**Kick-off: folding six-arm frame for a 20 litre spray drone**

Spraying contractors and pilot schools want a bare airframe that they equip, fly and mend themselves. We will sell a folding frame with six arms and a battery tray, 3,000 a year, at a middle price. The buyer adds rotor units, pack, tank and pump.

**Load and flight**
- Payload is 20 kg, with a 9 kg pack at the same place: 285 N together, taken as 290 N. Take-off mass is at most 46.5 kg.
- The six rotor units have 34 inch propellers and clamp on a round 40 mm seat. Each lifts up to 216 N. Blade tips stay at least 50 mm apart.
- The frame weighs no more than 9.5 kg.
- It survives a 2 g landing at full mass on both sides of its gear.

**Interfaces**
- The tray can be exchanged for a tank on the same four M5 points, 326 mm across and 131 mm fore and aft.
- The pack gives 51.8 V. The rotor units draw 105 A together in hover, and 80 A each for up to 10 s.
- The pilot needs a lit forward view and a status light visible from behind.

**Transport and handling**
- Folded, without rotor units, it fits a space 1.4 m square and 0.7 m high.
- One person folds or opens it in three minutes without tools.
- One person with hand tools changes a broken arm at the field's edge in half an hour.

**Environment**
- It works in spray mist, dust and sun at up to 45 °C, and is hosed down daily.

**Making it**
- We are a plastics moulder with a small metal shop. The volume pays for moulds, but not for a stamping die. Our mould tools can't have slanted slides.

## Design

## What the arms, legs and tray must carry

In hover each rotor lifts 46.5 × 9.81 / 6 = 76 N. At peak it lifts 216 N, or 2.84 times as much, and that sizes the arms.

A 34 inch propeller is 864 mm across. On a hexagon the rotor circle's radius equals the distance between neighbours, so 50 mm of tip gap needs at least 914 mm. I take 927 mm, which leaves 63 mm. Peak bending is then:

- at the hub's face, 167 mm out: 216 × 0.760 = 164 N m
- at the fold, 384 mm out: 216 × 0.543 = 117 N m

A 2 g landing puts 46.5 × 9.81 × 2 / 4 = 228 N on each of four legs.

## Folding round, not down

Opened, the tubes span 1,928 mm, so they must fold to get under 1.4 m.

| Choice | Taken | Alternative, and why it loses |
|---|---|---|
| Fold direction | Upright pin; arms swing round | Folding down: the tube reaches 580 mm past the pivot, but the arms stand only 545 mm above the floor |
| Lock | Threaded sleeve round the joint | Side latch that only stops the swing: the pin's lugs, 51 mm apart, would carry 117 / 0.051 = 2.3 kN each |
| Centre | Moulded box hub | Two plates with tube clamps: the electronics would need a second, sealed housing |
| Inner arm | Aluminium section with flats | Round tube: nothing keys it, and a thin wall holds no thread |

All arms fold the same way, by 112.4°, and each tube snaps into a clip on the next elbow. The six make a ring of about 1,213 × 1,162 mm. The price is a sequence: an arm can't close while the arm ahead stands open, so all are swung part way first.

## An elbow without slack

The pin stands 27 mm beside the arm's axis. Two brass bushes are pressed through the inner half's lugs and butt in the middle, so the M6 bolt clamps brass only. The knuckle is reamed to 8 mm and turns on 7.96 mm journals.

The joint splits along an upright plane. One side is a tongue on the inner half, 48 mm across with a 3.9 mm wall; the other belongs to the outer half, which holds the carbon tube. The sleeve's thread pulls on the tongue while its cone pushes on the outer half, which draws both together. Its bore is 48.2 mm on 48 mm, so it bridges the split and relieves the pin. The thread's 6 mm pitch frees the joint in 5.25 turns: the sleeve moves 31.5 mm and clears the tongue by 3.5 mm.

The outer tube is 40 × 37 mm, since the rotor units clamp 40 mm. Where it leaves the joint it bears 216 × 475 / 1,683 mm³ = 61 MPa; woven carbon in epoxy breaks at several hundred. Epoxy holds it, with two M4 set screws as pegs. They enter from the sides, near the neutral line for lift.

## Arm roots, and sockets that no slide can reach

The inner arm is 30 × 34 mm with 2 mm walls. Ribs behind its flats give the screws their thread. At the hub's face it bears 164,000 / 2,500 mm³ = 66 MPa. Its weakest section is the 8 mm lead hole, at a nominal 92 MPa at most, with more at the hole's edge; 6061-T6 yields at about 240 MPa.

Each arm sits 102 mm deep in the hub, held by four M4 screws. Six sockets at 60° would need slanted slides, so the hub is moulded with ribbed troughs, and the sockets are milled through those ribs in line, opposite pairs together. A rib near the mouth shares the lift with the outer wall. A screwed cap squeezes a rubber ring round each arm.

## Legs, skids and the tray's pull

The legs are 20 × 1.5 mm tube, leaning 20° to a track of 572 mm. At the socket's mouth a 2 g landing gives 228 × 160 / 375 mm³ = 97 MPa. The skids are 18 × 1.5 mm and bear 228 × 129.5 / 296 mm³ = 100 MPa at the tees. Foam sleeves carry them on the ground.

Four slit brackets clamp to the legs and put M5 inserts at 326 × 131 mm. Their share is only 73 N each, but the tray sags and pries on each bracket's heel, 8 mm outboard of the screw. I estimate 710 N of pull per insert at rated load and 2,020 N at peak thrust. The inserts are therefore 12 mm long, for an estimated 3,400 N. If heat takes a third of that, 2,270 N remain, only 1.1 times the pull at peak thrust and under the 1.5 times that I ask of the neck. Insert and boss must therefore grow longer.

The bracket's neck, between the insert's boss and the leg's collar, is 6 mm thick. At 3 mm it would bear an estimated 75 MPa at peak thrust. Wet PA6-GF30 breaks at about 110 MPa, and lower at 45 °C, which would leave less than 1.5 times for a load that could fall on someone. Twice the thickness halves the stress to 38 MPa. I allow for heat taking a third of the strength: the 73 MPa that remain are 1.9 times the stress. These figures need a test.

## 480 amps through one plug

Six units at 80 A take 480 A. In a 25 mm² wire that makes 480² × 0.00069 Ω/m = 159 W/m; copper's 86 J/K per metre then warms by 1.8 K a second, or 18 K in 10 s. The anti-spark plug and both board terminals are rated 250 A, and 500 A for 10 s. Each arm has its own 90 A connector.

The battery rail has no fuse, since one that blew would drop the aircraft. Pack and rotor units must bring their own protection, which the buyer has yet to confirm, and pulling the plug isolates the machine.

The leads run through the fold 27 mm from its pin, so folding asks for 27 × 1.96 = 53 mm of slack. A coil in the tube holds 175 mm; the rest lets the motor plug be drawn out.

## Pieces, materials and processes

| Pieces | Material | Process, and what it asks |
|---|---|---|
| Hub, hinge halves, sleeves, root caps | PA6-GF30 | Moulded with draft; sockets, pivots and inside threads cut afterwards |
| Clips, leg fittings, plug holder, board cover | PA6-GF30 | Moulded; leg fittings part through their slits |
| Canopy, nose | ASA | Moulded; suits sunlight |
| Lenses, tail window | PC | Moulded clear |
| Seals, grommets, hole plugs | EPDM | Pressed |
| Lead guards | HDPE | Moulded |
| Gaskets | Foam | Cut with a steel-rule die |
| Skid sleeves | Foam | Cut from extruded tube |
| Inner arms | 6061-T6 | Own extrusion, sawn, tapped, anodised |
| Legs, skids | 6061-T6 | Drawn tube, sawn, drilled, anodised |
| Tray | 6061-T6, 3 mm | Laser cut; needs no stamping die |
| Pivot bushes | Brass C360 | Turned, knurled |
| Controller plate | Phenolic laminate | Routed |
| Power and lamp boards | FR4 | Etched, varnished |

Outer tubes, connectors, electronics, strap, skid plugs and fasteners are bought.

## Building it, and changing an arm

The hub gets its inserts, then sockets, legs, brackets and skids. A 3 mm peg through fitting and tube sets sockets, brackets and tees while their clamps are tightened. Power board, battery lead and cover go in from below. Arms are built aside, pushed to their stops, screwed and plugged in. Tray, nose, tail lamp, controller plate and canopy follow.

To change an arm, take off the canopy and controller plate (six screws each), unplug its leads, remove four root screws and loosen the cap. The plate is a nuisance there, but it keeps the electronics above the live connectors.

## Check against the brief

The model below still lacks the catch on the sleeves, the longer tray inserts and the motor plugs' seals; the frame isn't released until all three are drawn, they and the bracket's neck are tested, and the other open points are settled.

| Target | Verdict |
|---|---|
| 290 N on the tray points | Open: hot inserts hold an estimated 1.1 times their peak pull, so longer ones are needed. To be tested; the bracket's neck bears an estimated 38 MPa at peak thrust, against 73 MPa allowed for wet PA6-GF30 at 45 °C |
| 216 N per rotor | Missed, as a sleeve can shake loose in the air and let its arm fold. Arm sections have margin on nominal stress; lead hole, hub sockets and elbow to be tested, with an estimated 40 MPa in the elbow's tongue |
| 50 mm tip gap | Met: 63 mm, with the rotors set 927 mm from the centre |
| 40 mm rotor seat | Met: 40 mm tube |
| 9.5 kg | Met: 8.25 kg |
| 46.5 kg at take-off | Not shown: 46.5 − 8.25 − 29 leaves 9.25 kg for rotor units and whatever of tank and pump the payload doesn't include; the buyer must give their weights |
| 2 g landing | Tubes at 100 MPa or less; mouldings to be tested |
| Tank points | Met: 326 × 131 mm, M5 |
| 105 A in hover, 480 A for 10 s | Wires warm by 18 K in those 10 s, plug and terminals are rated for it; board to be tested |
| Forward view, rear light | Met: camera between two lamps, lamp at the tail |
| 1.4 m square, 0.7 m high | Met: 1,213 × 1,162 × 630 mm |
| Folding in three minutes | To be timed; 31.5 sleeve turns in all |
| Arm change in half an hour | To be timed; 16 screws |
| Mist, dust, sun, 45 °C and hosing | To be tested; the elbow isn't sealed, so grommet and root seal must keep water from the hub; the live motor plug in the outer tube has no seal in the model yet, and needs one |
| Middle price | Not costed |

The sleeve has no detent. Only friction in its thread and cone keeps it tight, so the pilot checks all six before flight. That doesn't stop one from shaking loose in the air and letting its arm fold, so each sleeve needs a catch that bars it from turning back and is released by hand. Still to be worked out are where it bites, since wear shifts the angle at which a sleeve comes tight, and how much shaking it must bear. It adds a piece to each arm and some seconds to the folding.

design.py (build123d, millimetres) builds the pieces and their assembly, and ends with product, the parts list, where each made piece names the folder of its shop programs. Its other words: bodies: what moves as one, the first standing still; joins: how the copies of a body hold; joints: a tree, each at 0 in the pose drawn; stops: copies that meet at the end of a range; followers: pushed along until they touch; cables: drawn only; order: each copy with the way it comes from, and how far; show: about six seconds of the product at work; limbs: a latch, tab or flap that bends as part of its piece; carries: the load of its use; yearly: how many are made in a year; spec: the ratings, loads, sizes and flows of such a product; tools: tool points with their payload. Part 1 of 3:

FILE: design.py
"""Folding six-arm airframe for a 20 litre spray drone, sold bare with a battery tray.

Each arm folds about an upright pin, is locked open by a threaded sleeve, and parks in the clip of the next elbow.
"""

import functools
import math

from build123d import *


DRAFT = 0.7
LEAN = math.tan(math.radians(DRAFT))
M3_CLEAR, M4_CLEAR, M5_CLEAR = 3.4, 4.5, 5.5
FLANK = 30  # of both trapezoid threads
INSERT_OVER = 1.0  # a heat-set insert's hole is this much over its thread

# Layout
ARMS = 6
ARM_STEP = 360 / ARMS
ARM_HEIGHT = 545
ROTOR_R = 927
TIP_R = 964
HINGE_R = 384

# Hub, about the crossing of the arm axes
HUB_FACE, HUB_FACE_HALF = 167, 33
HUB_WAIST = (131, 70)
HUB_NOSE = (28, 166.5)
HUB_CORNER = 8
HUB_TOP, HUB_KNEE, HUB_BOTTOM = 29, -24, -43
HUB_CHAMFER, LEG_PAD_INSET, LEG_PAD_HALF = 12, 4, 18
HUB_WALL, HUB_FLOOR, RIB = 3, 3, 1.8
WELL, WELL_CORNER = 62, 67  # the central well, to its sides and to its cut corners
BEAM_HALF, BEAM_END, BEAM_ROOF, BEAM_WALL = 15.7, 150, 13, 3.3  # the ribbed box round each socket
BEAM_RIBS = (94, 115.5, 137)
ROOT_SCREWS = BEAM_RIBS[::2]
ROOT_SEAT, ROOT_WELL = 21, 8.4
SOCKET_STOP, CABLE_WAY = 65, 26
SOCKET_STOCK = 0.5  # the sockets are moulded as ribbed troughs and milled in line, for want of slanted side cores
VENTS, VENT_PITCH, VENT_WIDTH = 5, 6.4, 4.2
DECK_END, DECK_RIBS_X, DECK_RIBS_Y = 136, (-26, 0, 26), (94, 115)
BAY_RIB_TOP, BAY_RIBS_Y = 20, (65.5, 97)
COLUMN_R, COLUMN_D = 72, 8.4
BOARD_BOSS_R, BOARD_TOP = 61, HUB_BOTTOM + 5
CANOPY_SCREW_R, CANOPY_BOSS_D, CANOPY_BOSS_TOP = 157, 7.2, 40
STUB_D, STUB_BORE, STUB_END = 46.4, 42.6, 174
STUB_PITCH, STUB_CREST_D, STUB_CREST, STUB_FIRST = 2.5, 48.4, 0.4, 1.3  # trapezoid thread for the root cap
NOSE_Z, NOSE_SCREW_X, NOSE_WAY = 7, 17, 8
CHIN_GROOVES, CHIN_PITCH, CHIN_WIDTH, CHIN_DEPTH = 7, 7.6, 4.4, 1.4  # in the chamfer under nose and tail
TAIL_Z, TAIL_COVER = 14, (28, 17, 24, 3)  # the status lamp's window: across its top and its foot, high, thick
TAIL_PEG, TAIL_PEG_D = (9, 8), 2.5

# Canopy: a low dome that carries three raised panels, each a cap of a ball (crown, radius) inside a crease
CANOPY_OVER, CANOPY_RIM, CANOPY_LEDGE, CANOPY_WALL = 2.2, 27.5, 31, 2.6
CANOPY_PLAY, CANOPY_HOLE, CANOPY_WELL = 0.5, 4, 7  # skirt and screws leave room for two plastics that shrink and swell unlike
CANOPY_BULGE, CANOPY_SKIRT_LEAN = 170, 11
CANOPY_SEAT = 43.4
DOME = (73, 450)
REAR_PANEL = ((77, 430), [[(50, -16), (110, -26)], [(110, -26), (113, 2), (113, 30)], [(113, 30), (95, 48)], [(95, 48), (83, 100), (54, 186)]])
FRONT_PANEL = ((80.5, 400), [[(88, -176), (111, -95), (117, -29)], [(117, -29), (45, 17)]])
SPINE_PANEL = ((84.5, 385), [[(52, -190), (60, -90), (62, 10), (58, 100), (48, 190)]])
GASKET_T, GASKET_WIDTH, GASKET_INSET = 3, 3, 0.5  # closed-cell foam, squeezed by a third when the canopy sits on its bosses

# Inner arm: an extruded tube with four flats
ARM_W, ARM_H, ARM_CORNER, ARM_WALL = 30, 34, 11, 2
ARM_TOP_RIB, ARM_SIDE_RIB = 6, 4.5
ARM_PLAY, LEAD_IN = 0.1, 0.8  # the section is drawn to size after extruding, within 0.08 over its flats
CAP_D, CAP_LENGTH, CAP_FLANGE, CAP_BORE, CAP_RIBS = 54, 12, 2.8, 38, 36
CAP_THREAD_BORE, CAP_GROOVE_D, CAP_GROOVE, CAP_RELIEF, CAP_RELIEF_D = 46.7, 48.7, 0.55, 4, 48.9
CAP_FIRST = STUB_FIRST + 0.14  # the tightened cap bears on the ridge's inner flank
SEAL_SQUEEZE, SEAL_D = 1.4, 41.2
ARM_GROMMET, ARM_GROMMET_GRIP, WIRE_GRIP = 8, 0.3, 0.4
ARM_LEADS = {"red": (5, (-5.5, 4), 270), "black": (5, (5.5, 4), 90), "grey": (2.4, (0, -5), 0)}  # diameter, place in the grommet, angle round the arm's axis
BUNDLE_R, SHEATH_D, SHEATH_ENDS = 3, 12, (-90, 110)  # a braided sheath stiffens and guards the leads across the fold
COIL_R, COIL_START, COIL_PITCH, COIL_TURNS = 12, 150, 64, 5  # 175 mm of slack lie coiled in the tube: 55 for the fold, the rest to draw the motor plug out
MOTOR_PLUG_LENGTH, MOTOR_PLUG_RECESS = 20, 10

# Fold joint, about the point of the arm's axis beside the pivot
PIVOT_Y, KNUCKLE_R = 27, 8.5
SOCKET_MOUTH, SOCKET_FLOOR, SOCKET_WALL, SOCKET_LAND = -69, -12, 3, 7
SOCKET_SCREWS, LEAD_HOLE_X, LEAD_HOLE_D, PAD = (-57, -25), -41, 8, 0.8
BUTT, YOKE_FACE, YOKE_WALL, YOKE_SIDE = -9, 11, 4, -31
LUG_IN, LUG_OUT, LEAF, LUG_REACH = 23.5, 27.7, 4.2, 9.5
KNUCKLE_HALF, KNUCKLE_LEAF, KNUCKLE_LEAVES = 23.1, 4.6, 6
HAUNCH, HAUNCH_LENGTH, TONGUE_FILLET = 1.5, 8, 1.5  # where socket and tongue meet the yoke
BUSH_D, BUSH_BORE, BUSH_SEAT, BUSH_PRESS = 10, 6.1, 4.8, 0.08  # before its knurl raises it by 0.3
BUSH_FLANGE_D, BUSH_FLANGE = 12.5, 0.8
JOURNAL_D, JOURNAL_PLAY, PIVOT_STOCK = 8, 0.04, 0.8  # lugs and knuckle are moulded under size and reamed in line
BARREL_D, TONGUE_END, CONE_START, CONE_END, CONE_D = 48, 41, 62, 68, 44.4
LOCK_PITCH, LOCK_CREST_D, LOCK_CREST, LOCK_FIRST = 6, 50.8, 1.2, 16  # the tongue's thread, which takes the sleeve's pull
KEEPER_CREST_D, KEEPER_CREST = 50.4, 0.6  # the outer half's ridges are 0.4 thinner a flank, and only keep the loosened sleeve
SLEEVE_FIRST = LOCK_FIRST + 0.2  # the tightened sleeve bears on the tongue's inner flanks
LOCK_TURNS, SLEEVE_OFF_TURNS, CAP_OFF_TURNS = 5.25, 7, 3  # to free the fold, and to come right off
LOCK_GROOVE_D, LOCK_GROOVE = 51.2, 1.4
SLEEVE_MOUTH, SLEEVE_SHOULDER, SLEEVE_END = 13, 57, 73
SLEEVE_D, SLEEVE_NOSE_D, SLEEVE_BORE, SLEEVE_NOSE_BORE, FLUTES = 57, 47, 48.2, 42, 18
SLEEVE_STOCK = 0.3  # its bore is turned parallel, to close on both halves along its whole length
RELIEF_FROM, RELIEF_TO, RELIEF_D = 50, 58, 51.3
TUBE_D, TUBE_BORE = 40, 37  # the 40 mm motor seat that 34 inch rotor units clamp
TUBE_LIP, TUBE_PLAY = 2, 0.2  # the play is the epoxy's bond line
TUBE_SCREW_X, TUBE_SCREW_D, TUBE_SCREW_TOP = 56, 4, 23.6  # two set screws peg the bonded tube, under the sleeve
GUARD_FLANGE, GUARD_LENGTH, GUARD_BORE, GUARD_PRESS = 2, 9, 32, 0.09

# Parking clip, about its pin
CLIP_PIN = (2, -37)
CLIP_REACH, CLIP_T, CLIP_HALF, CLIP_FORK = 64, 12, 22.4, 14
CLIP_WAIST, CLIP_JAW, CLIP_MOUTH, CLIP_TIP, CLIP_WEB = 13, 4.6, 18.5, 78, 2.6
CLIP_PIN_HOLE, CLIP_HEAD_SEAT, CLIP_NUT_SEAT = 4.2, 17.6, 16.4
JAW_ROOT, JAW_SPREAD = (-47, 15), 4.1

# Landing gear
LEG_D, LEG_WALL, LEG_LEAN, LEG_Y = 20, 1.5, 20, 65.5
SKID_D, SKID_WALL, SKID_X, SKID_HALF = 18, 1.5, 286, 290
FOAM_D, FOAM_LENGTH, FOAM_GRIP, SKID_PLUG_HEAD = 38, 190, 1.5, 3
SKID_Z = FOAM_D / 2
COLLAR_D, SLIT, EAR_X, EAR_R, EAR_SEAT = 26, 1.6, 16.6, 4.9, 4.5
TEE_RING, TEE_LENGTH, TEE_STOP, TEE_EAR, TEE_NECK, TEE_NECK_SEAT = 30, 46, 23, 39, 15, 7.5
LEG_SOCKET_LENGTH, LEG_SOCKET_STOP, LEG_SOCKET_EARS, FLANGE_T = 46, 9, (-26, -39), 4
LEG_SCREWS = [(x, side * y) for x, y in ((-28, 13), (-6, 20)) for side in (1, -1)]
BRACKET_Z, BRACKET_LENGTH, BRACKET_EARS = 291, 46, (-12.5, 6.5)
BRACKET_W, BRACKET_WALL, BRACKET_SOLE, BRACKET_BOSS, BRACKET_BOSS_D = 16, 3, 4, 13, 12
BRACKET_NECK, BRACKET_NECK_RISE = 6, 5  # between boss and collar: its thickness, and its shoulder's height over the boss
BRACKET_HANGER, BRACKET_HEEL = 3.5, 8  # outboard of the tray's screw: the hanger's toe, and the heel that the loaded tray bears on
SETTING_HOLE, SOCKET_SETTING = 3.1, -17  # a 3 mm peg through fitting and tube places and clocks each while its clamp is tightened
HOLDER_Z, HOLDER_LENGTH, HOLDER_X, HOLDER_DEPTH, HOLDER_SCREW = 436, 20, -25.5, 20, 23
BATTERY_PLUG, BATTERY_POLE = (18, 36), 8.5  # body of a QS12 class anti-spark plug; its lugs pass the holder's window

# Battery tray
TRAY_TOP, TRAY_T = 267, 3
TRAY_HALF, TRAY_SHOULDER, TRAY_EAR = (120, 112), 132, (172, 85)
TRAY_SCREW_X = 163
TRAY_INSERT_LENGTH, TRAY_SCREW_LENGTH = 12, 16  # the loaded tray pries on its inserts, so each fills its bracket's boss
TRAY_ROWS, TRAY_COLUMNS, TRAY_SLOT = (-60, 0, 60), (80, 94, 108, 121), (26, 4.5)
CHEVRONS, CHEVRON_PITCH, CHEVRON_AT, CHEVRON_ANGLE, CHEVRON_SLOT = 6, 23, (40, 6), 25, (50, 5)
STRAP_W, STRAP_T = 20, 1.5
STRAP_BOW = (28, 60, 76)  # its straight sides, and the radius and angle of each shoulder

# Nose, about the middle of the hub's front face: z points forward, y up
NOSE_W, NOSE_H, NOSE_NECK, NOSE_FRONT, NOSE_WALL = 94, 27, 6, 30, 2
LAMP_X, LENS_D, CAMERA_D = 34, 14, 12
LAMP_BOARD, LAMP_BOARD_Z, LAMP_SCREW_X, NOSE_CROSS_SCREW = (86, 19, 1.6), 17.4, 19, (30, 12)
NOSE_FLOOR, NOSE_LEAD, NOSE_LEAD_X = 2.5, 2.4, 1.7

# Under the covers
BOARD_T, XT90_R, XT90_PITCH, XT90_BODY = 2, 42, 11, (10.4, 21)  # AMASS XT90 plugs
VOLTS, XT90_HOLE = 51.8, 4.6  # a 14-cell pack
SIGNAL_R, STUD_X, STUD_Y = 47, 14, 12
TERMINAL, TERMINAL_H, TERMINAL_CHEEK, TERMINAL_PITCH, TERMINAL_HOLE = 13.4, 9, 1.5, 2.54, 1.6  # a soldered M6 power terminal with 25 pins
LUG_PALM, LUG_T, LUG_BARREL, LUG_LENGTH = 13, 2.5, 11.5, 28  # for 25 mm2 wire, over its heat-shrink
HEADER_AT, OUTLET_AT, PUMP_AT = (-5, -23), (-12, 20), (-18, -13)  # the power board's signal header, and its outlets for the power module and the buyer's pump
BOARD_NOTCH = (9, 14)  # pump and sensor leads pass the board's edge here, over the grommet
COVER_DEPTH, COVER_WALL, COVER_FLANGE, COVER_OUT = 23, 2, 3, (64.5, 68.5)
COVER_GASKET_T, COVER_TOP, COVER_COLLAR, DRAIN_D, DRAIN_Y = 1.5, HUB_BOTTOM - 1, 5.4, 2, 56  # six collars stop the foam at two thirds
GROMMET_W, GROMMET_DEPTH, BATTERY_WIRE = 42, 19, 10.5
SPARE_WAY, SPARE_WAY_Z, SPARE_SKIN = 6, (-49, -57.5), 0.8  # blind until the buyer pierces them for pump, flow meter and radar leads
PLATE_T, PLATE_SLOT, PLATE_SLOT_Y = 2, (36, 12), 51

LEG_SLOPE = math.radians(LEG_LEAN)
LEG_SPAN = (ARM_HEIGHT + HUB_BOTTOM - SKID_Z) / math.cos(LEG_SLOPE)
LEG_TOP_X = SKID_X - LEG_SPAN * math.sin(LEG_SLOPE)
LEG_LENGTH = round(LEG_SPAN - TEE_STOP - LEG_SOCKET_STOP, 1)
ARM_LENGTH = HINGE_R + SOCKET_FLOOR - SOCKET_STOP
LUG_Z = BOARD_TOP - BOARD_T - TERMINAL_H
BATTERY_WIRE_Z = LUG_Z - LUG_BARREL / 2 + 1
TUBE_START = TUBE_LIP + GUARD_FLANGE
CONE_SLOPE = (BARREL_D - CONE_D) / (CONE_END - CONE_START)
TUBE_LENGTH = TIP_R - HINGE_R - TUBE_START
SKID_LENGTH = 2 * (SKID_HALF - SKID_PLUG_HEAD)
BRACKET_X = SKID_X - (BRACKET_Z - SKID_Z) * math.tan(LEG_SLOPE)
LEG_HOLES = [round(s - TEE_STOP, 2) for s in ((BRACKET_Z - SKID_Z) / math.cos(LEG_SLOPE), LEG_SPAN + SOCKET_SETTING)]
SKID_HOLES = [SKID_LENGTH / 2 + side * LEG_Y for side in (-1, 1)]
ARM_ANGLES = [k * ARM_STEP for k in range(ARMS)]
BAY_ANGLES = [a + ARM_STEP / 2 for a in ARM_ANGLES]
CORNERS = [(1, -1), (1, 1), (-1, 1), (-1, -1)]


def turned(point, angle):
    a = math.radians(angle)
    return (point[0] * math.cos(a) - point[1] * math.sin(a), point[0] * math.sin(a) + point[1] * math.cos(a))


def parked():
    """Fold angle and clip swing at which a tube lies square in the jaws of the next elbow's clip."""
    pivot = turned((HINGE_R, PIVOT_Y), -ARM_STEP)
    dx, dy = HINGE_R + CLIP_PIN[0] - pivot[0], CLIP_PIN[1] - pivot[1]
    heading = math.degrees(math.atan2(dy, dx) + math.asin((PIVOT_Y - CLIP_REACH) / math.hypot(dx, dy)))
    return round(heading + ARM_STEP, 1), round(heading + 90, 1)


FOLD_ANGLE, CLIP_SWING = parked()


# Shapes that several pieces share

UP = (Align.CENTER, Align.CENTER, Align.MIN)
DOWN = (Align.CENTER, Align.CENTER, Align.MAX)


def inset(points, amount):
    """An anticlockwise polygon with every side moved inward."""
    moved = []
    for before, here, after in zip([points[-1], *points], points, [*points[1:], points[0]]):
        a, b = ((Vector(q) - Vector(p)).normalized().rotate(Axis.Z, 90) for p, q in ((before, here), (here, after)))
        corner = Vector(here) + (a + b) * (amount / (1 + a.dot(b)))
        moved.append((corner.X, corner.Y))
    return moved


def polygon(points, radius=0, plane=Plane.XY):
    with BuildSketch(plane) as shape:
        Polygon(*points, align=None)
        if radius:
            fillet(shape.vertices(), radius)
    return shape.sketch


def rounded(points, radii, plane=Plane.XY):
    """A polygon with a radius of its own at each corner."""
    corners = []
    for before, here, after, r in zip([points[-1], *points], points, [*points[1:], points[0]], radii):
        a, b = ((Vector(p) - Vector(here)).normalized() for p in (before, after))
        half = math.radians(a.get_angle(b)) / 2
        corners.append([Vector(here) + way * r for way in (a / math.tan(half), (a + b).normalized() * (1 / math.sin(half) - 1), b / math.tan(half))])
    edges = []
    for here, after, r in zip(corners, [*corners[1:], corners[0]], radii):
        edges += ([Edge.make_three_point_arc(*here)] if r else []) + [Edge.make_line(here[2], after[0])]
    return Sketch([plane * Face(Wire(edges))])


def bar(x0, x1, y0, y1, z0, z1, draft=DRAFT):
    """A block with its sizes at z0, narrowing toward z1."""
    with BuildPart() as block:
        with BuildSketch(Plane(((x0 + x1) / 2, (y0 + y1) / 2, z0), x_dir=(1, 0, 0), z_dir=(0, 0, z1 - z0))):
            Rectangle(x1 - x0, y1 - y0)
        extrude(amount=abs(z1 - z0), taper=draft)
    return block.part


def rib(x0, x1, y0, y1, tip, root):
    """A rib with its sizes at its tip, thickening toward its root."""
    grow = abs(tip - root) * LEAN
    return bar(x0 - grow, x1 + grow, y0 - grow, y1 + grow, root, tip)


def post(at, d, tip, root):
    """A round boss or core pin of diameter d at its tip, thickening toward its root."""
    radii = (d / 2 + abs(tip - root) * LEAN, d / 2)
    return Solid.make_cone(*(radii if tip > root else radii[::-1]), abs(tip - root), Plane((*at, min(tip, root))))


def rod(start, way, d, length):
    return Solid.make_cylinder(d / 2, length, Plane(start, z_dir=way))


def revolved(profile, axis=Axis.X):
    """A turned body from (along, diameter) corners."""
    with BuildPart() as body:
        points = [(s, d / 2) if axis == Axis.X else (d / 2, s) for s, d in profile]
        revolve(polygon(points, plane=Plane.XY if axis == Axis.X else Plane.XZ), axis)
    return body.part


def helix_turn(pitch, crest_d, crest, root_d, x, start, turns):
    """Part of a right-hand trapezoid thread about x; it passes +y at x, and begins at the angle start."""
    foot = crest / 2 + (crest_d - root_d) / 2 * math.tan(math.radians(FLANK))
    with BuildPart() as ridge:
        with BuildLine() as path:
            Helix(pitch, pitch * turns, crest_d / 2)
        section = polygon([(root_d / 2, -foot), (crest_d / 2, -crest / 2), (crest_d / 2, crest / 2), (root_d / 2, foot)], plane=Plane.XZ)
        sweep(section, path.line, is_frenet=True)
    return Plane.YZ.offset(x + pitch * start / 360).location * Rot(0, 0, start) * ridge.part


def insert_hole(at, thread, mouth, end):
    """Straight where the insert sits, then tapering to core out the boss."""
    d, seat = thread + INSERT_OVER, mouth + math.copysign(2 * thread, end - mouth)
    return Pos(*at) * revolved([(mouth, 0), (mouth, d), (seat, d), (end, d - 1.6 * abs(end - seat) * LEAN), (end, 0)], Axis.Z)


def arm_section(grow, x):
    """The inner arm's section, grown all round."""
    with BuildSketch(Plane.YZ.offset(x)) as section:
        RectangleRounded(ARM_W + 2 * grow, ARM_H + 2 * grow, ARM_CORNER + grow)
    return section.sketch


def arm_prism(grow, x0, x1):
    with BuildPart() as prism:
        extrude(arm_section(grow, x0), amount=x1 - x0)
    return prism.part


def well_corners(side, corner):
    """A hexagon with its sides toward the arms and its corners cut."""
    half = (corner - side * math.cos(math.radians(ARM_STEP / 2))) / math.sin(math.radians(ARM_STEP / 2))
    return [turned((side, y), a) for a in ARM_ANGLES for y in (-half, half)]


def hub_corners():
    quarter = [(HUB_FACE, HUB_FACE_HALF), HUB_WAIST, *(turned((HUB_FACE, y), ARM_STEP) for y in (-HUB_FACE_HALF, HUB_FACE_HALF)), HUB_NOSE]
    half = quarter + [(-x, y) for x, y in reversed(quarter)]
    return half + [(-x, -y) for x, y in half]


def hub_radii(amount):
    return [HUB_CORNER + min(amount, 5) * (1 if (abs(x), abs(y)) == HUB_WAIST else -1) for x, y in hub_corners()]


def hub_outline(z, amount):
    """The hub's plan at a height, moved in by amount."""
    return rounded(inset(hub_corners(), amount), hub_radii(amount), Plane.XY.offset(z))


def lofted(*sections):
    """A ruled loft whose sides between straight edges are true planes."""
    with BuildPart() as body:
        loft(list(sections), ruled=True)
    faces = []
    for face in body.faces():
        edges = face.outer_wire().order_edges()
        straight = all(abs(edge.length - (edge @ 1 - edge @ 0).length) < 1e-6 for edge in edges)
        faces.append(Face(Wire.make_polygon([edge @ 0 for edge in edges])) if straight else face)
    return Solid(Shell(faces))


def round_the_hub(shapes, angles=ARM_ANGLES):
    return [Rot(0, 0, a) * shape for a in angles for shape in shapes]


def leg_screw_places():
    return [(sx * (LEG_TOP_X + x), sy * LEG_Y + y) for sx, sy in CORNERS for x, y in LEG_SCREWS]


# Hub


def leg_pads(wall_thickness):
    """Where the legs stand, the chamfer is filled out to a flat pad."""
    low, foot, side = HUB_BOTTOM + wall_thickness, LEG_PAD_INSET + wall_thickness, LEG_PAD_HALF - wall_thickness
    with BuildPart() as pads:
        add(lofted(hub_outline(low, foot), hub_outline(HUB_KNEE + 1 + wall_thickness, 0.8 + wall_thickness * 1.2)))
        add(bar(LEG_TOP_X - 12, HUB_FACE, LEG_Y - side - 4, LEG_Y + side + 4, HUB_KNEE + 6, low - 1, 10), mode=Mode.INTERSECT)
    return round_the_hub([pads.part, pads.part.mirror(Plane.XZ)], (0, 180))


def hub_skin():
    with BuildPart() as skin:
        add(lofted(hub_outline(HUB_BOTTOM, HUB_CHAMFER), hub_outline(HUB_KNEE, -HUB_KNEE * LEAN), hub_outline(0, 0), hub_outline(HUB_TOP, HUB_TOP * LEAN)))
        add(leg_pads(0))
    return skin.part


def hub_room():
    """All that lies inside the outer wall, open to the top."""
    rim, over = HUB_WALL + HUB_TOP * LEAN, CANOPY_BOSS_TOP + 2
    with BuildPart() as room:
        add(lofted(hub_outline(HUB_BOTTOM + HUB_FLOOR, HUB_CHAMFER + 2), hub_outline(HUB_KNEE + 2, rim + (HUB_TOP - HUB_KNEE - 2) * LEAN), hub_outline(over, rim - (over - HUB_TOP) * LEAN)))
        add(leg_pads(HUB_FLOOR))
    return room.part


def well_wall(tip, root):
    grow = abs(tip - root) * LEAN
    side, corner = WELL + HUB_WALL, WELL_CORNER + HUB_WALL
    return lofted(polygon(well_corners(side + grow, corner + grow), plane=Plane.XY.offset(root)), polygon(well_corners(side, corner), plane=Plane.XY.offset(tip)))


@functools.cache
def hub_well():
    """The central well, narrowest at the arms' level."""
    return lofted(*(polygon(well_corners(WELL + abs(z) * LEAN, WELL_CORNER + abs(z) * LEAN), plane=Plane.XY.offset(z)) for z in (HUB_BOTTOM - 2, 0, HUB_TOP + 2)))


def beam_ribs(tip, root, stations=BEAM_RIBS):
    """Spine, cross ribs and screw bosses of one socket."""
    return [rib(WELL, HUB_FACE, -RIB / 2, RIB / 2, tip, root), *(rib(x - RIB / 2, x + RIB / 2, -HUB_FACE_HALF, HUB_FACE_HALF, tip, root) for x in stations),
            *(post((x, 0), ROOT_WELL + 2 * RIB, tip, root) for x in ROOT_SCREWS)]


def socket_trough():
    """The pockets that reach from the top down to one socket's floor."""
    half, floor, mouth = ARM_W / 2 - SOCKET_STOCK, SOCKET_STOCK - ARM_H / 2, HUB_TOP + 0.5
    wide, corner = half + (mouth - floor) * LEAN, ARM_CORNER - SOCKET_STOCK
    with BuildPart() as trough:
        extrude(rounded([(-half, floor), (half, floor), (wide, mouth), (-wide, mouth)], [corner, corner, 0, 0], Plane.YZ), amount=HUB_FACE, dir=(1, 0, 0))
        add(bar(SOCKET_STOP + 0.3, HUB_FACE - HUB_WALL + 0.1, -ARM_W, ARM_W, mouth + 1, floor - 1), mode=Mode.INTERSECT)
        add(beam_ribs(mouth + 1, floor - 1, (*BEAM_RIBS, CANOPY_SCREW_R)), mode=Mode.SUBTRACT)  # the outermost rib shares the arm's lift with the wall
    return trough.solids()


def beam_pockets():
    """The ribbed pockets under one socket."""
    mouth = HUB_BOTTOM - 0.5
    with BuildPart() as pockets:
        add(bar(WELL + HUB_WALL, BEAM_END, -BEAM_HALF, BEAM_HALF, mouth, -BEAM_ROOF))
        add([arm_prism(BEAM_WALL, WELL, HUB_FACE), *beam_ribs(mouth - 1, 1 - BEAM_ROOF)], mode=Mode.SUBTRACT)
    return pockets.solids()


def chamfer_vents():
    """Slots that core the foot of the wall under one socket."""
    with BuildPart() as vents:
        for k in range(VENTS):
            y = (k - (VENTS - 1) / 2) * VENT_PITCH
            add(bar(BEAM_END + 2.5, HUB_FACE - HUB_WALL - 0.4, y - VENT_WIDTH / 2, y + VENT_WIDTH / 2, HUB_BOTTOM - 0.5, -BEAM_ROOF))
        add(arm_prism(BEAM_WALL, WELL, HUB_FACE), mode=Mode.SUBTRACT)
    return vents.solids()


def deck_ribs(tip, root):
    return ([rib(x - RIB / 2, x + RIB / 2, DECK_RIBS_Y[0] if x else WELL, DECK_END + 1, tip, root) for x in DECK_RIBS_X]
            + [rib(-y * 0.55, y * 0.55, y - RIB / 2, y + RIB / 2, tip, root) for y in DECK_RIBS_Y])


def deck_outline(clear, end, z):
    """The wedge between the front or the rear pair of arms."""
    edge = lambda y: (y * math.cos(math.radians(ARM_STEP)) - clear) / math.sin(math.radians(ARM_STEP))
    return polygon([(edge(55), 55), (edge(end), end), (-edge(end), end), (-edge(55), 55)], plane=Plane.XY.offset(z))


def upper_bays():
    """The pockets between the arms that open to the top: ribbed decks fore and aft, deep bays over the legs."""
    tip, root = HUB_TOP + 0.3, HUB_BOTTOM
    with BuildPart() as rear:
        add(hub_room() & Solid.make_box(2 * HUB_FACE, HUB_FACE, 100, Plane((-HUB_FACE, 0, tip - 100.1))))
        steel = [well_wall(tip, root), *round_the_hub([rib(0, HUB_FACE + 5, -BEAM_HALF - RIB, BEAM_HALF + RIB, tip, root)], ARM_ANGLES[:4])]
        steel += [post(turned((COLUMN_R, 0), a), COLUMN_D, tip, root) for a in BAY_ANGLES[:3]]
        steel += [lofted(deck_outline(0, DECK_END, root), deck_outline(0, DECK_END, HUB_FLOOR / 2)), *deck_ribs(tip, 0)]
        steel.append(rib(-DECK_END * 0.55, DECK_END * 0.55, DECK_END, DECK_END + RIB, tip, root))
        for sx in (1, -1):
            for y in BAY_RIBS_Y:
                steel.append(rib(*sorted((sx * y * 0.62, sx * (HUB_WAIST[0] + 4))), y - RIB / 2, y + RIB / 2, BAY_RIB_TOP, root))
            for x in {sx * (LEG_TOP_X + x) for x, _ in LEG_SCREWS}:
                steel.append(rib(x - RIB / 2, x + RIB / 2, 5, BAY_RIBS_Y[-1], BAY_RIB_TOP, root))
        steel += [post(at, 10, HUB_BOTTOM + 12, root) for at in leg_screw_places() if at[1] > 0]
        add(steel, mode=Mode.SUBTRACT)
    return round_the_hub(rear.solids(), (0, 180))


def lower_bays():
    """The rib grid under the front and the rear deck."""
    tip, root = HUB_BOTTOM - 0.5, -HUB_FLOOR / 2
    grow = (root - tip) * LEAN
    with BuildPart() as rear:
        add(lofted(deck_outline(BEAM_HALF + RIB + 0.4, DECK_END - 0.4, tip), deck_outline(BEAM_HALF + RIB + 0.4 + grow, DECK_END - 0.4 - grow, root)))
        add([well_wall(tip - 1, 0), post((0, COLUMN_R), COLUMN_D, tip - 1, 0), *deck_ribs(tip - 1, 0)], mode=Mode.SUBTRACT)
    return round_the_hub(rear.solids(), (0, 180))


def arm_socket():
    """The seal's recess, the socket with its lead-in, and a cable way through the wall that the arm stops on."""
    with BuildPart() as socket:
        add(rod((HUB_FACE, 0, 0), (1, 0, 0), STUB_BORE, STUB_END - HUB_FACE + 1))
        add(arm_prism(ARM_PLAY, SOCKET_STOP, HUB_FACE + 1))
        add(lofted(arm_section(ARM_PLAY, HUB_FACE - LEAD_IN), arm_section(ARM_PLAY + LEAD_IN, HUB_FACE)))
        add(rod((WELL - 1, 0, 0), (1, 0, 0), CABLE_WAY, HUB_WALL + 2))
    return socket.part


def nose_holes():
    """Two insert holes and a cable way."""
    return [rod((x, -HUB_NOSE[1] - 2, NOSE_Z), (0, 1, 0), d, 9) for x, d in ((-NOSE_SCREW_X, 3 + INSERT_OVER), (0, NOSE_WAY), (NOSE_SCREW_X, 3 + INSERT_OVER))]


def tail_holes():
    """The status lamp's seat, and two blind holes for its cover's pegs."""
    x, z = TAIL_PEG
    return [rod((0, HUB_NOSE[1] + 2, TAIL_Z), (0, -1, 0), NOSE_WAY, 9), *(rod((side * x, HUB_NOSE[1] + 2, TAIL_Z + z), (0, -1, 0), TAIL_PEG_D, 4.2) for side in (1, -1))]


def chin_grooves():
    """Flutes down the chamfer under the tail; the nose has the same."""
    foot, knee = Vector(0, HUB_NOSE[1] - HUB_CHAMFER, HUB_BOTTOM), Vector(0, HUB_NOSE[1] + HUB_KNEE * LEAN, HUB_KNEE)
    up = (knee - foot).normalized()
    face = Plane(foot, x_dir=(1, 0, 0), z_dir=Vector(1, 0, 0).cross(-up))
    with BuildPart() as grooves:
        with BuildSketch(face.offset(-CHIN_DEPTH)):
            with Locations((0, -6)), GridLocations(CHIN_PITCH, 0, CHIN_GROOVES, 1):
                Rectangle(CHIN_WIDTH - 1, 24)
        extrude(amount=CHIN_DEPTH + 0.5, taper=-20)
    return grooves.solids()


def threaded_stub():
    """A slightly crowned spigot with a turn and a half of thread, which begin and end just past the mould's parting."""
    root, r, crown = HUB_FACE - 2.5, STUB_D / 2, 0.3
    with BuildPart() as stub:
        with BuildSketch():
            with BuildLine():
                Polyline((root, r - crown), (root, 0), (STUB_END, 0), (STUB_END, r - crown))
                ThreePointArc((STUB_END, r - crown), ((root + STUB_END) / 2, r), (root, r - crown))
            make_face()
        revolve(axis=Axis.X)
        for k in range(3):
            add(helix_turn(STUB_PITCH, STUB_CREST_D, STUB_CREST, STUB_D - 3 * crown, HUB_FACE + STUB_FIRST, 185 * k - 10, 185 / 360))
    return stub.part


@functools.cache
def hub_blank():
    """The hub before its sockets are milled."""
    with BuildPart() as hub:
        add(hub_skin())
        add([hub_well(), *upper_bays(), *lower_bays(), *round_the_hub([*socket_trough(), *beam_pockets(), *chamfer_vents()])], mode=Mode.SUBTRACT)
        lugs = [post((BOARD_BOSS_R, 0), COLUMN_D, BOARD_TOP, 0), rib(BOARD_BOSS_R, WELL_CORNER + 1, -1.5, 1.5, BOARD_TOP, 0)]
        add([*round_the_hub(lugs, BAY_ANGLES), *round_the_hub([post((CANOPY_SCREW_R, 0), CANOPY_BOSS_D, CANOPY_BOSS_TOP, -ARM_H / 2), threaded_stub()])])
        holes = [insert_hole((CANOPY_SCREW_R, 0), 3, CANOPY_BOSS_TOP, 2 - ARM_H / 2)]
        for x in ROOT_SCREWS:
            holes += [post((x, 0), ROOT_WELL - 0.2, ROOT_SEAT, HUB_TOP + 1), post((x, 0), ROOT_WELL - 0.2, -ROOT_SEAT, HUB_BOTTOM - 1)]
            holes += [post((x, 0), M4_CLEAR - 0.4, 0, side * ROOT_SEAT) for side in (1, -1)]
        columns = [insert_hole((COLUMN_R, 0), 3, HUB_TOP, -5), insert_hole((COLUMN_R, 0), 3, HUB_BOTTOM, -8), insert_hole((BOARD_BOSS_R, 0), 3, BOARD_TOP, -3)]
        add([*round_the_hub(holes), *round_the_hub(columns, BAY_ANGLES), *nose_holes(), *tail_holes(), *round_the_hub(chin_grooves(), (0, 180)),
             *(insert_hole(at, 4, HUB_BOTTOM, HUB_BOTTOM + 9.5) for at in leg_screw_places())], mode=Mode.SUBTRACT)
    return hub.part


@functools.cache
def make_hub():
    with BuildPart() as hub:
        add(hub_blank())
        add(round_the_hub([arm_socket()]), mode=Mode.SUBTRACT)
    return hub.part


# Canopy


def ball(crown, radius, wall):
    return Solid.make_sphere(radius - wall, Plane((0, 0, crown - radius), x_dir=(0, 0, -1), z_dir=(1, 0, 0)))


def crease(crown, radius, runs, wall):
    """A panel's outline, mirrored about the centre line, as a body whose flanks slope at 60 degrees where they cross the dome."""
    runs = [*runs, *([(-x, y) for x, y in reversed(run)] for run in reversed(runs))]
    points = list(dict.fromkeys(p for run in runs for p in run))
    ends = [(a[-1], b[0]) for a, b in zip(runs, [*runs[1:], runs[0]])]
    runs = [part for run, gap in zip(runs, ends) for part in ([run] if gap[0] == gap[1] else [run, list(gap)])]
    wires = []
    for rise, level in ((-14, 0), (-14, None), (3, None), (3, 110)):
        moved = dict(zip(points, inset(points, (rise + wall) * math.tan(math.radians(30)))))
        height = lambda p: crown - radius + math.sqrt((radius - wall) ** 2 - p.X ** 2 - p.Y ** 2) + rise if level is None else level
        edges = []
        for run in runs:
            pairs = [(Vector(p), Vector(moved[p])) for p in run]
            if len(pairs) == 2:
                pairs.insert(1, tuple((a + b) / 2 for a, b in zip(*pairs)))
            edges.append(Edge.make_spline([Vector(q.X, q.Y, height(p)) for p, q in pairs], parameters=list(range(len(pairs)))))
        wires.append(Wire(edges))
    return Solid.make_loft(wires, ruled=True)


def canopy_outline(z, amount):
    """The canopy's plan: the hub's, bowed across nose and tail."""
    corners = inset(hub_corners(), amount - CANOPY_OVER)
    with BuildSketch(Plane.XY.offset(z)) as plan:
        with BuildLine():
            for side in (1, -1):
                ring = [(side * x, side * y) for x, y in (*corners[-4:], *corners[:4])]
                Polyline(*ring)
                ThreePointArc(ring[-1], (0, side * (CANOPY_BULGE - amount)), (-ring[-1][0], ring[-1][1]))
        make_face()
        fillet(plan.vertices(), HUB_CORNER + CANOPY_OVER)
    return plan.sketch


def canopy_body(wall):
    """The canopy's outside, or with a wall the room under it."""
    lean, top = math.tan(math.radians(CANOPY_SKIRT_LEAN)), 92
    with BuildPart() as body:
        add(ball(*DOME, wall))
        for cap, runs in (REAR_PANEL, FRONT_PANEL, SPINE_PANEL):
            add(ball(*cap, wall) & crease(*cap, runs, wall))
        if wall:
            start = GASKET_INSET + GASKET_WIDTH - 1
            skirt = lofted(hub_outline(CANOPY_RIM, start), hub_outline(36, start + 0.3), hub_outline(top, start + 0.3 + (top - 36) * lean))
        else:
            skirt = lofted(canopy_outline(CANOPY_RIM, 0), canopy_outline(33, 0.1), canopy_outline(top, 0.1 + (top - 33) * lean))
        add(skirt, mode=Mode.INTERSECT)
    return body.part


def canopy_screw_holes():
    return round_the_hub([post((CANOPY_SCREW_R, 0), CANOPY_WELL, CANOPY_SEAT, CANOPY_SEAT + 12), rod((CANOPY_SCREW_R, 0, CANOPY_BOSS_TOP), (0, 0, 1), CANOPY_HOLE, 5)])


@functools.cache
def make_canopy():
    with BuildPart() as room:
        add(canopy_body(CANOPY_WALL))
        add(round_the_hub([post((CANOPY_SCREW_R, 0), CANOPY_WELL + 3.6, CANOPY_BOSS_TOP, CANOPY_SEAT + 12)]), mode=Mode.SUBTRACT)
    with BuildPart() as canopy:
        add(canopy_body(0))
        add(room.part, mode=Mode.SUBTRACT)
        add(lofted(hub_outline(CANOPY_RIM - 1, -CANOPY_PLAY - 0.1), hub_outline(CANOPY_LEDGE, -CANOPY_PLAY)), mode=Mode.SUBTRACT)
        add(canopy_screw_holes(), mode=Mode.SUBTRACT)
    return canopy.part


def make_canopy_gasket():
    with BuildPart() as gasket:
        extrude(hub_outline(0, GASKET_INSET), amount=GASKET_T)
        extrude(hub_outline(0, GASKET_INSET + GASKET_WIDTH), amount=GASKET_T, mode=Mode.SUBTRACT)
    return gasket.part


# Arms


def both_ways(sketch, half, draft=DRAFT):
    """A sketch on the parting plane, drawn out to both sides with draft."""
    with BuildPart() as body:
        extrude(sketch, amount=half, both=True, taper=draft)
    return body.part


def upright(plan, z0, z1):
    with BuildPart() as body:
        extrude(Pos(0, 0, z0) * plan, amount=z1 - z0, dir=(0, 0, 1))
    return body.part


def leaf(plan, z0, z1, flat=0, parting=0):
    """A level plate of that plan, thinning away from y = parting; flat: 1 or -1 keeps its upper or lower face level."""
    reach = 60
    low, high = z0 + reach * LEAN * (flat >= 0), z1 - reach * LEAN * (flat <= 0)
    gable = [(-reach, low), *[(parting, z0)] * (flat >= 0), (reach, low), (reach, high), *[(parting, z1)] * (flat <= 0), (-reach, high)]
    with BuildPart() as plate:
        extrude(polygon(gable, plane=Plane.YZ), amount=reach, both=True)
        add(upright(plan, z0 - 1, z1 + 1), mode=Mode.INTERSECT)
    return plate.part


def wall(x0, x1, y0, y1):
    """The plan of an upright wall that thins away from y = 0."""
    ys = [y0, *[0] * (y0 < 0 < y1), y1]
    return polygon([(x1 - abs(y) * LEAN, y) for y in ys] + [(x0 + abs(y) * LEAN, y) for y in reversed(ys)])


def arm_holes():
    """(x from the arm's root, way in, thread) for each tapped hole of the inner arm."""
    ways = [(0, 0, -1), (0, 0, 1), (0, -1, 0), (0, 1, 0)]
    return ([(x - SOCKET_STOP, way, 4) for x in ROOT_SCREWS for way in ways[:2]]
            + [(HINGE_R + x - SOCKET_STOP, way, 3) for x in SOCKET_SCREWS for way in ways])


def on_arm(x, way, grow=0):
    """The point of the inner arm's flat that a tool coming this way meets."""
    return (x, -way[1] * (ARM_W / 2 + grow), -way[2] * (ARM_H / 2 + grow))


def arm_profile():
    """A rib behind each flat gives the screws their thread."""
    with BuildSketch() as profile:
        RectangleRounded(ARM_W, ARM_H, ARM_CORNER)
        RectangleRounded(ARM_W - 2 * ARM_WALL, ARM_H - 2 * ARM_WALL, ARM_CORNER - ARM_WALL, mode=Mode.SUBTRACT)
        with GridLocations(0, ARM_H - ARM_TOP_RIB - 1, 1, 2):
            Rectangle(9.6, ARM_TOP_RIB - 1)
        with GridLocations(ARM_W - ARM_SIDE_RIB - 1, 0, 2, 1):
            Rectangle(ARM_SIDE_RIB - 1, 6)
    return profile.sketch


def flat_depth(way):
    return ARM_TOP_RIB if way[2] else ARM_SIDE_RIB


def make_inner_arm():
    with BuildPart() as arm:
        extrude(Plane.YZ * arm_profile(), amount=ARM_LENGTH)
        add([rod(on_arm(x, way), way, d, flat_depth(way)) for x, way, d in arm_holes()], mode=Mode.SUBTRACT)
        with Locations((HINGE_R + LEAD_HOLE_X - SOCKET_STOP, 0, 0)):
            Cylinder(LEAD_HOLE_D / 2, ARM_H, mode=Mode.SUBTRACT)
    return arm.part


def make_arm_grommet():
    """Shuts the arm's root and grips its leads; the head stops on the arm's ribs. The knife slits through which the leads go in are not drawn"""
    with BuildSketch(Plane.YZ) as section:
        offset(Face(arm_profile().face().inner_wires()[0]), ARM_GROMMET_GRIP)
    with BuildPart() as grommet:
        extrude(section.sketch, amount=ARM_GROMMET, dir=(1, 0, 0))
        add(rod((0, 0, 0), (-1, 0, 0), CABLE_WAY - 0.6, HUB_WALL))
        add([rod((-HUB_WALL, *at), (1, 0, 0), d - WIRE_GRIP, HUB_WALL + ARM_GROMMET) for d, at, _ in ARM_LEADS.values()], mode=Mode.SUBTRACT)
    return grommet.part


def root_cap_blank():
    """Along x from the hub's face, before its thread is cut."""
    depth = CAP_LENGTH - CAP_FLANGE
    with BuildPart() as cap:
        with BuildSketch(Plane.YZ):
            Circle(CAP_D / 2)
            with PolarLocations(CAP_D / 2 + 0.5, CAP_RIBS, 180 / CAP_RIBS):
                Circle(1.3, mode=Mode.SUBTRACT)
        extrude(amount=CAP_LENGTH, taper=DRAFT)
        add(revolved([(0, 0), (0, CAP_THREAD_BORE + 2 * depth * LEAN), (depth, CAP_THREAD_BORE), (depth, CAP_BORE), (CAP_LENGTH, CAP_BORE + 0.6), (CAP_LENGTH, 0)]), mode=Mode.SUBTRACT)
    return cap.part


def make_root_cap():
    with BuildPart() as cap:
        add(root_cap_blank())
        add(rod((CAP_LENGTH - CAP_FLANGE, 0, 0), (-1, 0, 0), CAP_RELIEF_D, CAP_RELIEF), mode=Mode.SUBTRACT)  # run-out for a thread that is cut, not moulded
        groove = helix_turn(STUB_PITCH, CAP_GROOVE_D, CAP_GROOVE, CAP_THREAD_BORE - 0.3, CAP_FIRST, 20, 1)
        for k in range(-1, 2):
            add(Pos(k * STUB_PITCH, 0, 0) * groove, mode=Mode.SUBTRACT)
    return cap.part


def make_root_seal():
    """Along x; the cap presses it against the hub, the stub and the arm."""
    length = CAP_LENGTH - CAP_FLANGE + SEAL_SQUEEZE
    with BuildPart() as seal:
        with BuildSketch(Plane.YZ):
            Circle(SEAL_D / 2)
        extrude(amount=length)
        extrude(arm_section(-0.3, 0), amount=length, mode=Mode.SUBTRACT)
    return seal.part


def half_threads(side, count, crest_d, crest):
    """The ridges on the +y (1) or the -y (-1) half of the barrel."""
    with BuildPart() as ridge:
        add(helix_turn(LOCK_PITCH, crest_d, crest, BARREL_D - 0.6, LOCK_FIRST, -108 if side > 0 else 72, 0.6))
        split(bisect_by=Plane.XZ, keep=Keep.BOTTOM if side > 0 else Keep.TOP)
    return [Pos(k * LOCK_PITCH, 0, 0) * ridge.part for k in range(count)]


def socket_section(grow, x):
    """The hinge socket's outside: its top and bottom are slightly gabled, for draft."""
    w, h = ARM_W / 2 + grow, ARM_H / 2 + grow
    corners = [(w, w * LEAN - h), (w, h - w * LEAN), (0, h), (-w, h - w * LEAN), (-w, w * LEAN - h), (0, -h)]
    r = ARM_CORNER + grow
    return rounded(corners, [r, r, 0, r, r, 0], Plane.YZ.offset(x))


def hinge_bore():
    """A drafted socket with a straight land for each of the arm's flats."""
    floor = ARM_PLAY + 0.1
    mouth = floor + (SOCKET_FLOOR - SOCKET_MOUTH) * LEAN * 0.8
    with BuildPart() as bore:
        add(lofted(arm_section(mouth, SOCKET_MOUTH), arm_section(floor, SOCKET_FLOOR)))
        for angle, size in zip((0, 90, 180, 270), (ARM_W, ARM_H) * 2):
            face = size / 2 + ARM_PLAY
            land = polygon([(SOCKET_MOUTH, face + 1), (SOCKET_MOUTH + 2, face), (SOCKET_FLOOR, face), (SOCKET_FLOOR, face + 1)], plane=Plane.XY.rotated((angle, 0, 0)))
            extrude(land, amount=SOCKET_LAND / 2, both=True, mode=Mode.SUBTRACT)
        add(arm_prism(-ARM_WALL, SOCKET_FLOOR - 1, BUTT + 0.2))
    return bore.part


def tongue_hollow():
    return rod((BUTT, 0, 0), (1, 0, 0), TUBE_D + TUBE_PLAY, TONGUE_END - BUTT + 1)


def hinge_pins(side):
    """Holes and pockets that come from above (1) or below (-1)."""
    down, top = (0, 0, -side), side * LUG_OUT
    pins = [rod((x, 0, top), down, d, LUG_OUT - ARM_H / 2 + 2) for x, d in (*((x, M3_CLEAR) for x in SOCKET_SCREWS), (LEAD_HOLE_X, LEAD_HOLE_D))]
    pins += [rod((0, PIVOT_Y, top), down, BUSH_D - PIVOT_STOCK, LUG_OUT - LUG_IN + 0.2), rod((*CLIP_PIN, top), down, CLIP_PIN_HOLE, LUG_OUT)]
    fan = [[(-16.5, 29.5), (-8.5, 28.5), (-8.5, 32.5), (-15.5, 33)], [(-16.5, 20.5), (-8.5, 24.1), (-8.5, 26.4), (-16.5, 27.4)],
           [(-10.5, 11), (-5.2, 20), (-7.4, 22.3), (-15.5, 18.6)], [(-8, 8.5), (-1, 8.5), (-1, 18.5), (-3.2, 19)],
           [(1, 8.5), (8, 8.5), (8, 19.5), (1, 18.5)], [(-10, 0.5), (8, 0.5), (8, 6.5), (-10, 6.5)]]
    cells = [*((cell, 1.7) for cell in fan), ([(-10, -9.5), (8, -9.5), (8, -1.5), (-10, -1.5)], 2.6)]
    return pins + [upright(polygon(cell, 0.9), *sorted((top, top - side * depth))) for cell, depth in cells]


def hinge_lug():
    """The plan of the two plates that carry the pivot."""
    near, far = YOKE_SIDE + 0.2, PIVOT_Y + LUG_REACH
    return rounded([(YOKE_FACE + near * LEAN, near), (YOKE_FACE, 0), (YOKE_FACE - far * LEAN, far), (-18, far), (-19.5, 18), (SOCKET_FLOOR + 0.5, 7), (SOCKET_FLOOR + 0.5, 0), (SOCKET_FLOOR + 1, near)],
                   [0, 0, 7, 4, 3, 0, 0, 0])

@functools.cache
def inner_hinge_blank():
    """The inner half before its lugs are reamed."""
    grow, front = ARM_PLAY + SOCKET_WALL, YOKE_FACE - YOKE_WALL
    stop = [Vector(CLIP_PIN) + Vector(turned((-s, -CLIP_T / 2), CLIP_SWING)) for s in (0, 1)]
    stop_y = lambda x: stop[0].Y + (x - stop[0].X) * (stop[1].Y - stop[0].Y) / (stop[1].X - stop[0].X)
    edge = lambda x, y: (x - abs(y) * LEAN, y)
    with BuildPart() as half:
        # collar and threaded tongue, on the side away from the pivot
        r, root = BARREL_D / 2, YOKE_FACE - 0.5
        revolve(rounded([(TONGUE_END, 0), (TONGUE_END, r - 0.8), (TONGUE_END - 0.8, r), (YOKE_FACE, r), (YOKE_FACE, r + TONGUE_FILLET + 0.2), (root - 1, r + TONGUE_FILLET + 0.2),
                         (root - 1, r), (BUTT - 1, r), (BUTT - 1, 0)], [0, 0, 0, TONGUE_FILLET, 0, 0, 0, 0, 0]), Axis.X)
        split(bisect_by=Plane.XZ, keep=Keep.TOP)
        add(half_threads(-1, 4, LOCK_CREST_D, LOCK_CREST))
        # yoke: two walls, the front one of which stops the clip, a web that ties the tongue's edges to the lugs, and the plates that carry the pivot
        add(upright(polygon([edge(YOKE_FACE, stop_y(YOKE_FACE - 0.4)), (YOKE_FACE, 0), (front, 0), (front + 0.3, stop_y(front + 0.3))]), -LUG_OUT, LUG_OUT))
        add(upright(wall(BUTT - 1, front + 1, -9, 0), -LUG_OUT, LUG_OUT))
        add(upright(wall(SOCKET_FLOOR - 0.8, BUTT, YOKE_SIDE, 21), -LUG_OUT, LUG_OUT))
        lug = hinge_lug()
        add([leaf(lug, LUG_IN, LUG_OUT, 1), leaf(lug, -LUG_OUT, -LUG_IN, -1)])
        # three leaves for the clip's pin
        with BuildSketch() as eye:
            with Locations(CLIP_PIN):
                Circle(5.2)
            Polygon((BUTT - 1, -12), (BUTT - 1, YOKE_SIDE + 0.2), (CLIP_PIN[0] - 5.4, YOKE_SIDE + 0.2), (CLIP_PIN[0] - 5.1, CLIP_PIN[1]),
                    (CLIP_PIN[0] + 5.1, CLIP_PIN[1]), (front + 0.5, stop_y(front + 0.5) + 0.2), (front + 1, -12), align=None)
        plan, outer = eye.sketch, CLIP_FORK - LEAF / 2 + 0.15
        add([leaf(plan, z - LEAF / 2 - 0.2, z + LEAF / 2 + 0.2) for z in (-outer, 0, outer)])
        add(tongue_hollow(), mode=Mode.SUBTRACT)
        # socket for the inner arm, with a haunch at its root, a bead at its mouth and pads for screws and plugs
        add(lofted(socket_section(grow, SOCKET_FLOOR - HAUNCH_LENGTH), socket_section(grow + HAUNCH, SOCKET_FLOOR)))
        extrude(socket_section(grow, SOCKET_MOUTH), amount=SOCKET_FLOOR - HAUNCH_LENGTH - SOCKET_MOUTH, dir=(1, 0, 0))
        extrude(socket_section(grow + 0.7, SOCKET_MOUTH), amount=3, dir=(1, 0, 0))
        pads = [(x, way, 7.5) for x in SOCKET_SCREWS for way in ((0, 0, 1), (0, 0, -1), (0, 1, 0), (0, -1, 0))] + [(LEAD_HOLE_X, (0, 0, s), 14) for s in (1, -1)]
        add([rod(on_arm(x, way, grow + PAD), way, d, 2.6) for x, way, d in pads])
        add([hinge_bore(), *hinge_pins(1), *hinge_pins(-1), *(rod((x, -ARM_W, 0), (0, 1, 0), M3_CLEAR, 2 * ARM_W) for x in SOCKET_SCREWS)], mode=Mode.SUBTRACT)
    return half.part


@functools.cache
def make_inner_hinge_half():
    with BuildPart() as half:
        add(inner_hinge_blank())
        with Locations((0, PIVOT_Y, 0)):
            Cylinder(BUSH_D / 2, 2 * LUG_OUT, mode=Mode.SUBTRACT)
    return half.part


def tube_seat():
    return revolved([(TUBE_LIP, 0), (TUBE_LIP, TUBE_D + TUBE_PLAY), (CONE_END - 0.5, TUBE_D + TUBE_PLAY), (CONE_END, TUBE_D + 0.8), (CONE_END, 0)])


def swing_relief():
    """Behind the pivot the split face is set back, as this corner dips toward the tongue when the arm folds."""
    return upright(polygon([(BUTT - 1, 0), (1, 0), (BUTT - 1, 2.1)]), -LUG_OUT, LUG_OUT)


@functools.cache
def outer_hinge_blank():
    """The outer half before it is reamed and tapped. Its root butts on the yoke, and its ring on the tongue's end."""
    clear = YOKE_FACE + 0.4
    with BuildPart() as half:
        # the root is flatted to pass between the lugs
        add(rod((BUTT - 1, 0, 0), (1, 0, 0), BARREL_D, clear - BUTT + 1))
        add(leaf(wall(BUTT, clear + 1, -30, 30), -KNUCKLE_HALF, KNUCKLE_HALF), mode=Mode.INTERSECT)
        add(revolved([(clear, 0), (clear, BARREL_D), (CONE_START, BARREL_D), (CONE_END, CONE_D), (CONE_END, 0)]))
        # the side that the tongue fills is open
        add(upright(polygon([(BUTT - 1, -30), (TONGUE_END + 30 * LEAN, -30), (TONGUE_END, 0), (BUTT - 1, 0)]), -LUG_OUT, LUG_OUT), mode=Mode.SUBTRACT)
        add(half_threads(1, 6, KEEPER_CREST_D, KEEPER_CREST))
        # knuckle of leaves
        with BuildSketch() as knuckle:
            with Locations((0, PIVOT_Y)):
                Circle(KNUCKLE_R)
            Polygon((BUTT + 0.2, 4), (YOKE_FACE - 0.5, 4), (YOKE_FACE - 0.9, 22), (KNUCKLE_R - 0.6, PIVOT_Y + 2.5), (0.1 - KNUCKLE_R, PIVOT_Y + 0.8), (BUTT + 0.45, 21), align=None)
        plan, pitch = knuckle.sketch, (2 * KNUCKLE_HALF - KNUCKLE_LEAF) / (KNUCKLE_LEAVES - 1)
        add([leaf(plan, k * pitch - KNUCKLE_HALF, k * pitch - KNUCKLE_HALF + KNUCKLE_LEAF) for k in range(KNUCKLE_LEAVES)])
        # a bell mouth for the leads, the lip that the tube stops on, and its seat
        mouth = revolved([(BUTT, 0), (BUTT, TUBE_D + TUBE_PLAY + 1.6), (BUTT + 2, TUBE_D + TUBE_PLAY), (0, TUBE_D + TUBE_PLAY), (0, TUBE_BORE), (TUBE_LIP, TUBE_BORE), (TUBE_LIP, 0)])
        add([tube_seat(), mouth, swing_relief()], mode=Mode.SUBTRACT)
        with Locations((0, PIVOT_Y, 0)):
            Cylinder((JOURNAL_D - PIVOT_STOCK) / 2, 2 * LUG_OUT, mode=Mode.SUBTRACT)
    return half.part


@functools.cache
def make_outer_hinge_half():
    with BuildPart() as half:
        add(outer_hinge_blank())
        add([rod((0, PIVOT_Y, -LUG_OUT), (0, 0, 1), JOURNAL_D, 2 * LUG_OUT), rod((TUBE_SCREW_X, -BARREL_D, 0), (0, 1, 0), TUBE_SCREW_D, 2 * BARREL_D)], mode=Mode.SUBTRACT)
    return half.part


def on_cone(d):
    """Where the lock's cone has this diameter."""
    return CONE_START + (BARREL_D - d) / CONE_SLOPE


@functools.cache
def sleeve_blank():
    """The sleeve before its bore and thread are cut."""
    bore = lambda x: SLEEVE_BORE - SLEEVE_STOCK - 2 * (x - SLEEVE_MOUTH) * LEAN * 0.75
    outside = lambda x: SLEEVE_D - 2 * (x - SLEEVE_MOUTH) * LEAN * 0.75
    with BuildPart() as sleeve:
        add(revolved([(SLEEVE_MOUTH, SLEEVE_BORE + 2), (SLEEVE_MOUTH, SLEEVE_D), (SLEEVE_SHOULDER, outside(SLEEVE_SHOULDER)), (SLEEVE_SHOULDER + 4, outside(SLEEVE_SHOULDER) - 1.2),
                      (SLEEVE_END, SLEEVE_NOSE_D), (SLEEVE_END, SLEEVE_NOSE_BORE), (on_cone(SLEEVE_NOSE_BORE), SLEEVE_NOSE_BORE),
                      (on_cone(bore(CONE_START)), bore(CONE_START)), (SLEEVE_MOUTH + 1.2, bore(SLEEVE_MOUTH))]))
        flute = Solid.make_cone(3.2, 3.75, SLEEVE_END - SLEEVE_MOUTH - 5, Plane((SLEEVE_MOUTH + 5, SLEEVE_D / 2 + 2.4, 0), z_dir=(1, 0, 0)))
        add([Rot(360 * (k + 0.5) / FLUTES, 0, 0) * flute for k in range(FLUTES)], mode=Mode.SUBTRACT)
    return sleeve.part


@functools.cache
def make_lock_sleeve():
    """Its thread pulls on the tongue and its cone pushes on the outer half, which draws the two together."""
    with BuildPart() as sleeve:
        add(sleeve_blank())
        add(revolved([(SLEEVE_MOUTH, 0), (SLEEVE_MOUTH, SLEEVE_BORE), (on_cone(SLEEVE_BORE), SLEEVE_BORE), (CONE_END, CONE_D), (CONE_END, 0)]), mode=Mode.SUBTRACT)
        add(rod((RELIEF_FROM, 0, 0), (1, 0, 0), RELIEF_D, RELIEF_TO - RELIEF_FROM), mode=Mode.SUBTRACT)  # run-out for a thread that is cut, not moulded
        groove = helix_turn(LOCK_PITCH, LOCK_GROOVE_D, LOCK_GROOVE, SLEEVE_BORE - 0.4, SLEEVE_FIRST, 45, 1)
        for k in range(-2, 6):
            add(Pos(k * LOCK_PITCH, 0, 0) * groove, mode=Mode.SUBTRACT)
    return sleeve.part


def clip_outline():
    """The clip's side: a waisted stem and two jaws with flared tips."""
    inner, outer, centre = TUBE_D / 2 + 0.1, TUBE_D / 2 + 0.1 + CLIP_JAW, Vector(-CLIP_REACH, 0)
    lip = 180 - math.degrees(math.asin(CLIP_MOUTH / inner))
    at = lambda r, angle: centre + Vector(turned((r, 0), angle))
    with BuildSketch(Plane.XZ) as side:
        with BuildLine():
            Polyline(at(inner, 0), (0, 0), (0, CLIP_HALF), (-6, CLIP_HALF))
            Spline((-6, CLIP_HALF), (-29, CLIP_WAIST), at(outer, 52), tangents=[(-1, -0.6), turned((0, 1), 52)])
            ThreePointArc(at(outer, 52), at(outer, 80), at(outer, lip - 4))
            Polyline(at(outer, lip - 4), (-CLIP_TIP + 0.8, CLIP_MOUTH + 5), (-CLIP_TIP, CLIP_MOUTH + 2), at(inner, lip))
            ThreePointArc(at(inner, lip), at(inner, 50), at(inner, 0))
        make_face()
        mirror(about=Plane.XZ)
    return side.sketch


def clip_pockets():
    """A grid of cells in each side of the stem."""
    with BuildSketch(Plane.XZ.offset(CLIP_T / 2)) as cells:
        for x, width, half in ((-11.8, 6.8, 14.4), (-19.5, 5.4, 12), (-26.5, 5.4, 11), (-33.5, 5.4, 11), (-39.3, 3, 11.8)):
            with Locations((x, 0)), GridLocations(0, (2 * half + 1.6) / 4, 1, 4):
                Rectangle(width, (2 * half + 1.6) / 4 - 1.6)
        eye = [(-5.6, 15.9), (-5.6, 20.8), (-11.5, 17.2), (-11.5, 15.9)]
        jaw = [(-42.3, 8), (-42.3, 13.2), (-48, 17.2), (-49.4, 16.2), (-46.3, 12.8), (-43.8, 8)]
        for cell in (eye, jaw):
            Polygon(*cell, align=None)
            Polygon(*((x, -z) for x, z in reversed(cell)), align=None)
    with BuildPart() as pockets:
        extrude(cells.sketch, amount=(CLIP_WEB - CLIP_T) / 2, taper=1)
        mirror(about=Plane.XZ)
    return pockets.solids()


def clip_screw_way(side):
    """Through the upper (1) eye, with a seat for the head, or the lower (-1), with a pocket for the nut."""
    seat = CLIP_HEAD_SEAT if side > 0 else CLIP_NUT_SEAT
    with BuildPart() as way:
        add(rod((0, 0, side * CLIP_FORK), (0, 0, side), CLIP_PIN_HOLE, CLIP_HALF - CLIP_FORK))
        with BuildSketch(Plane((0, 0, side * seat), x_dir=(0, 1, 0), z_dir=(0, 0, side))):
            Circle(3.7) if side > 0 else RegularPolygon(3.55, 6, major_radius=False)
        extrude(amount=CLIP_HALF - seat, taper=-1)
    return way.part
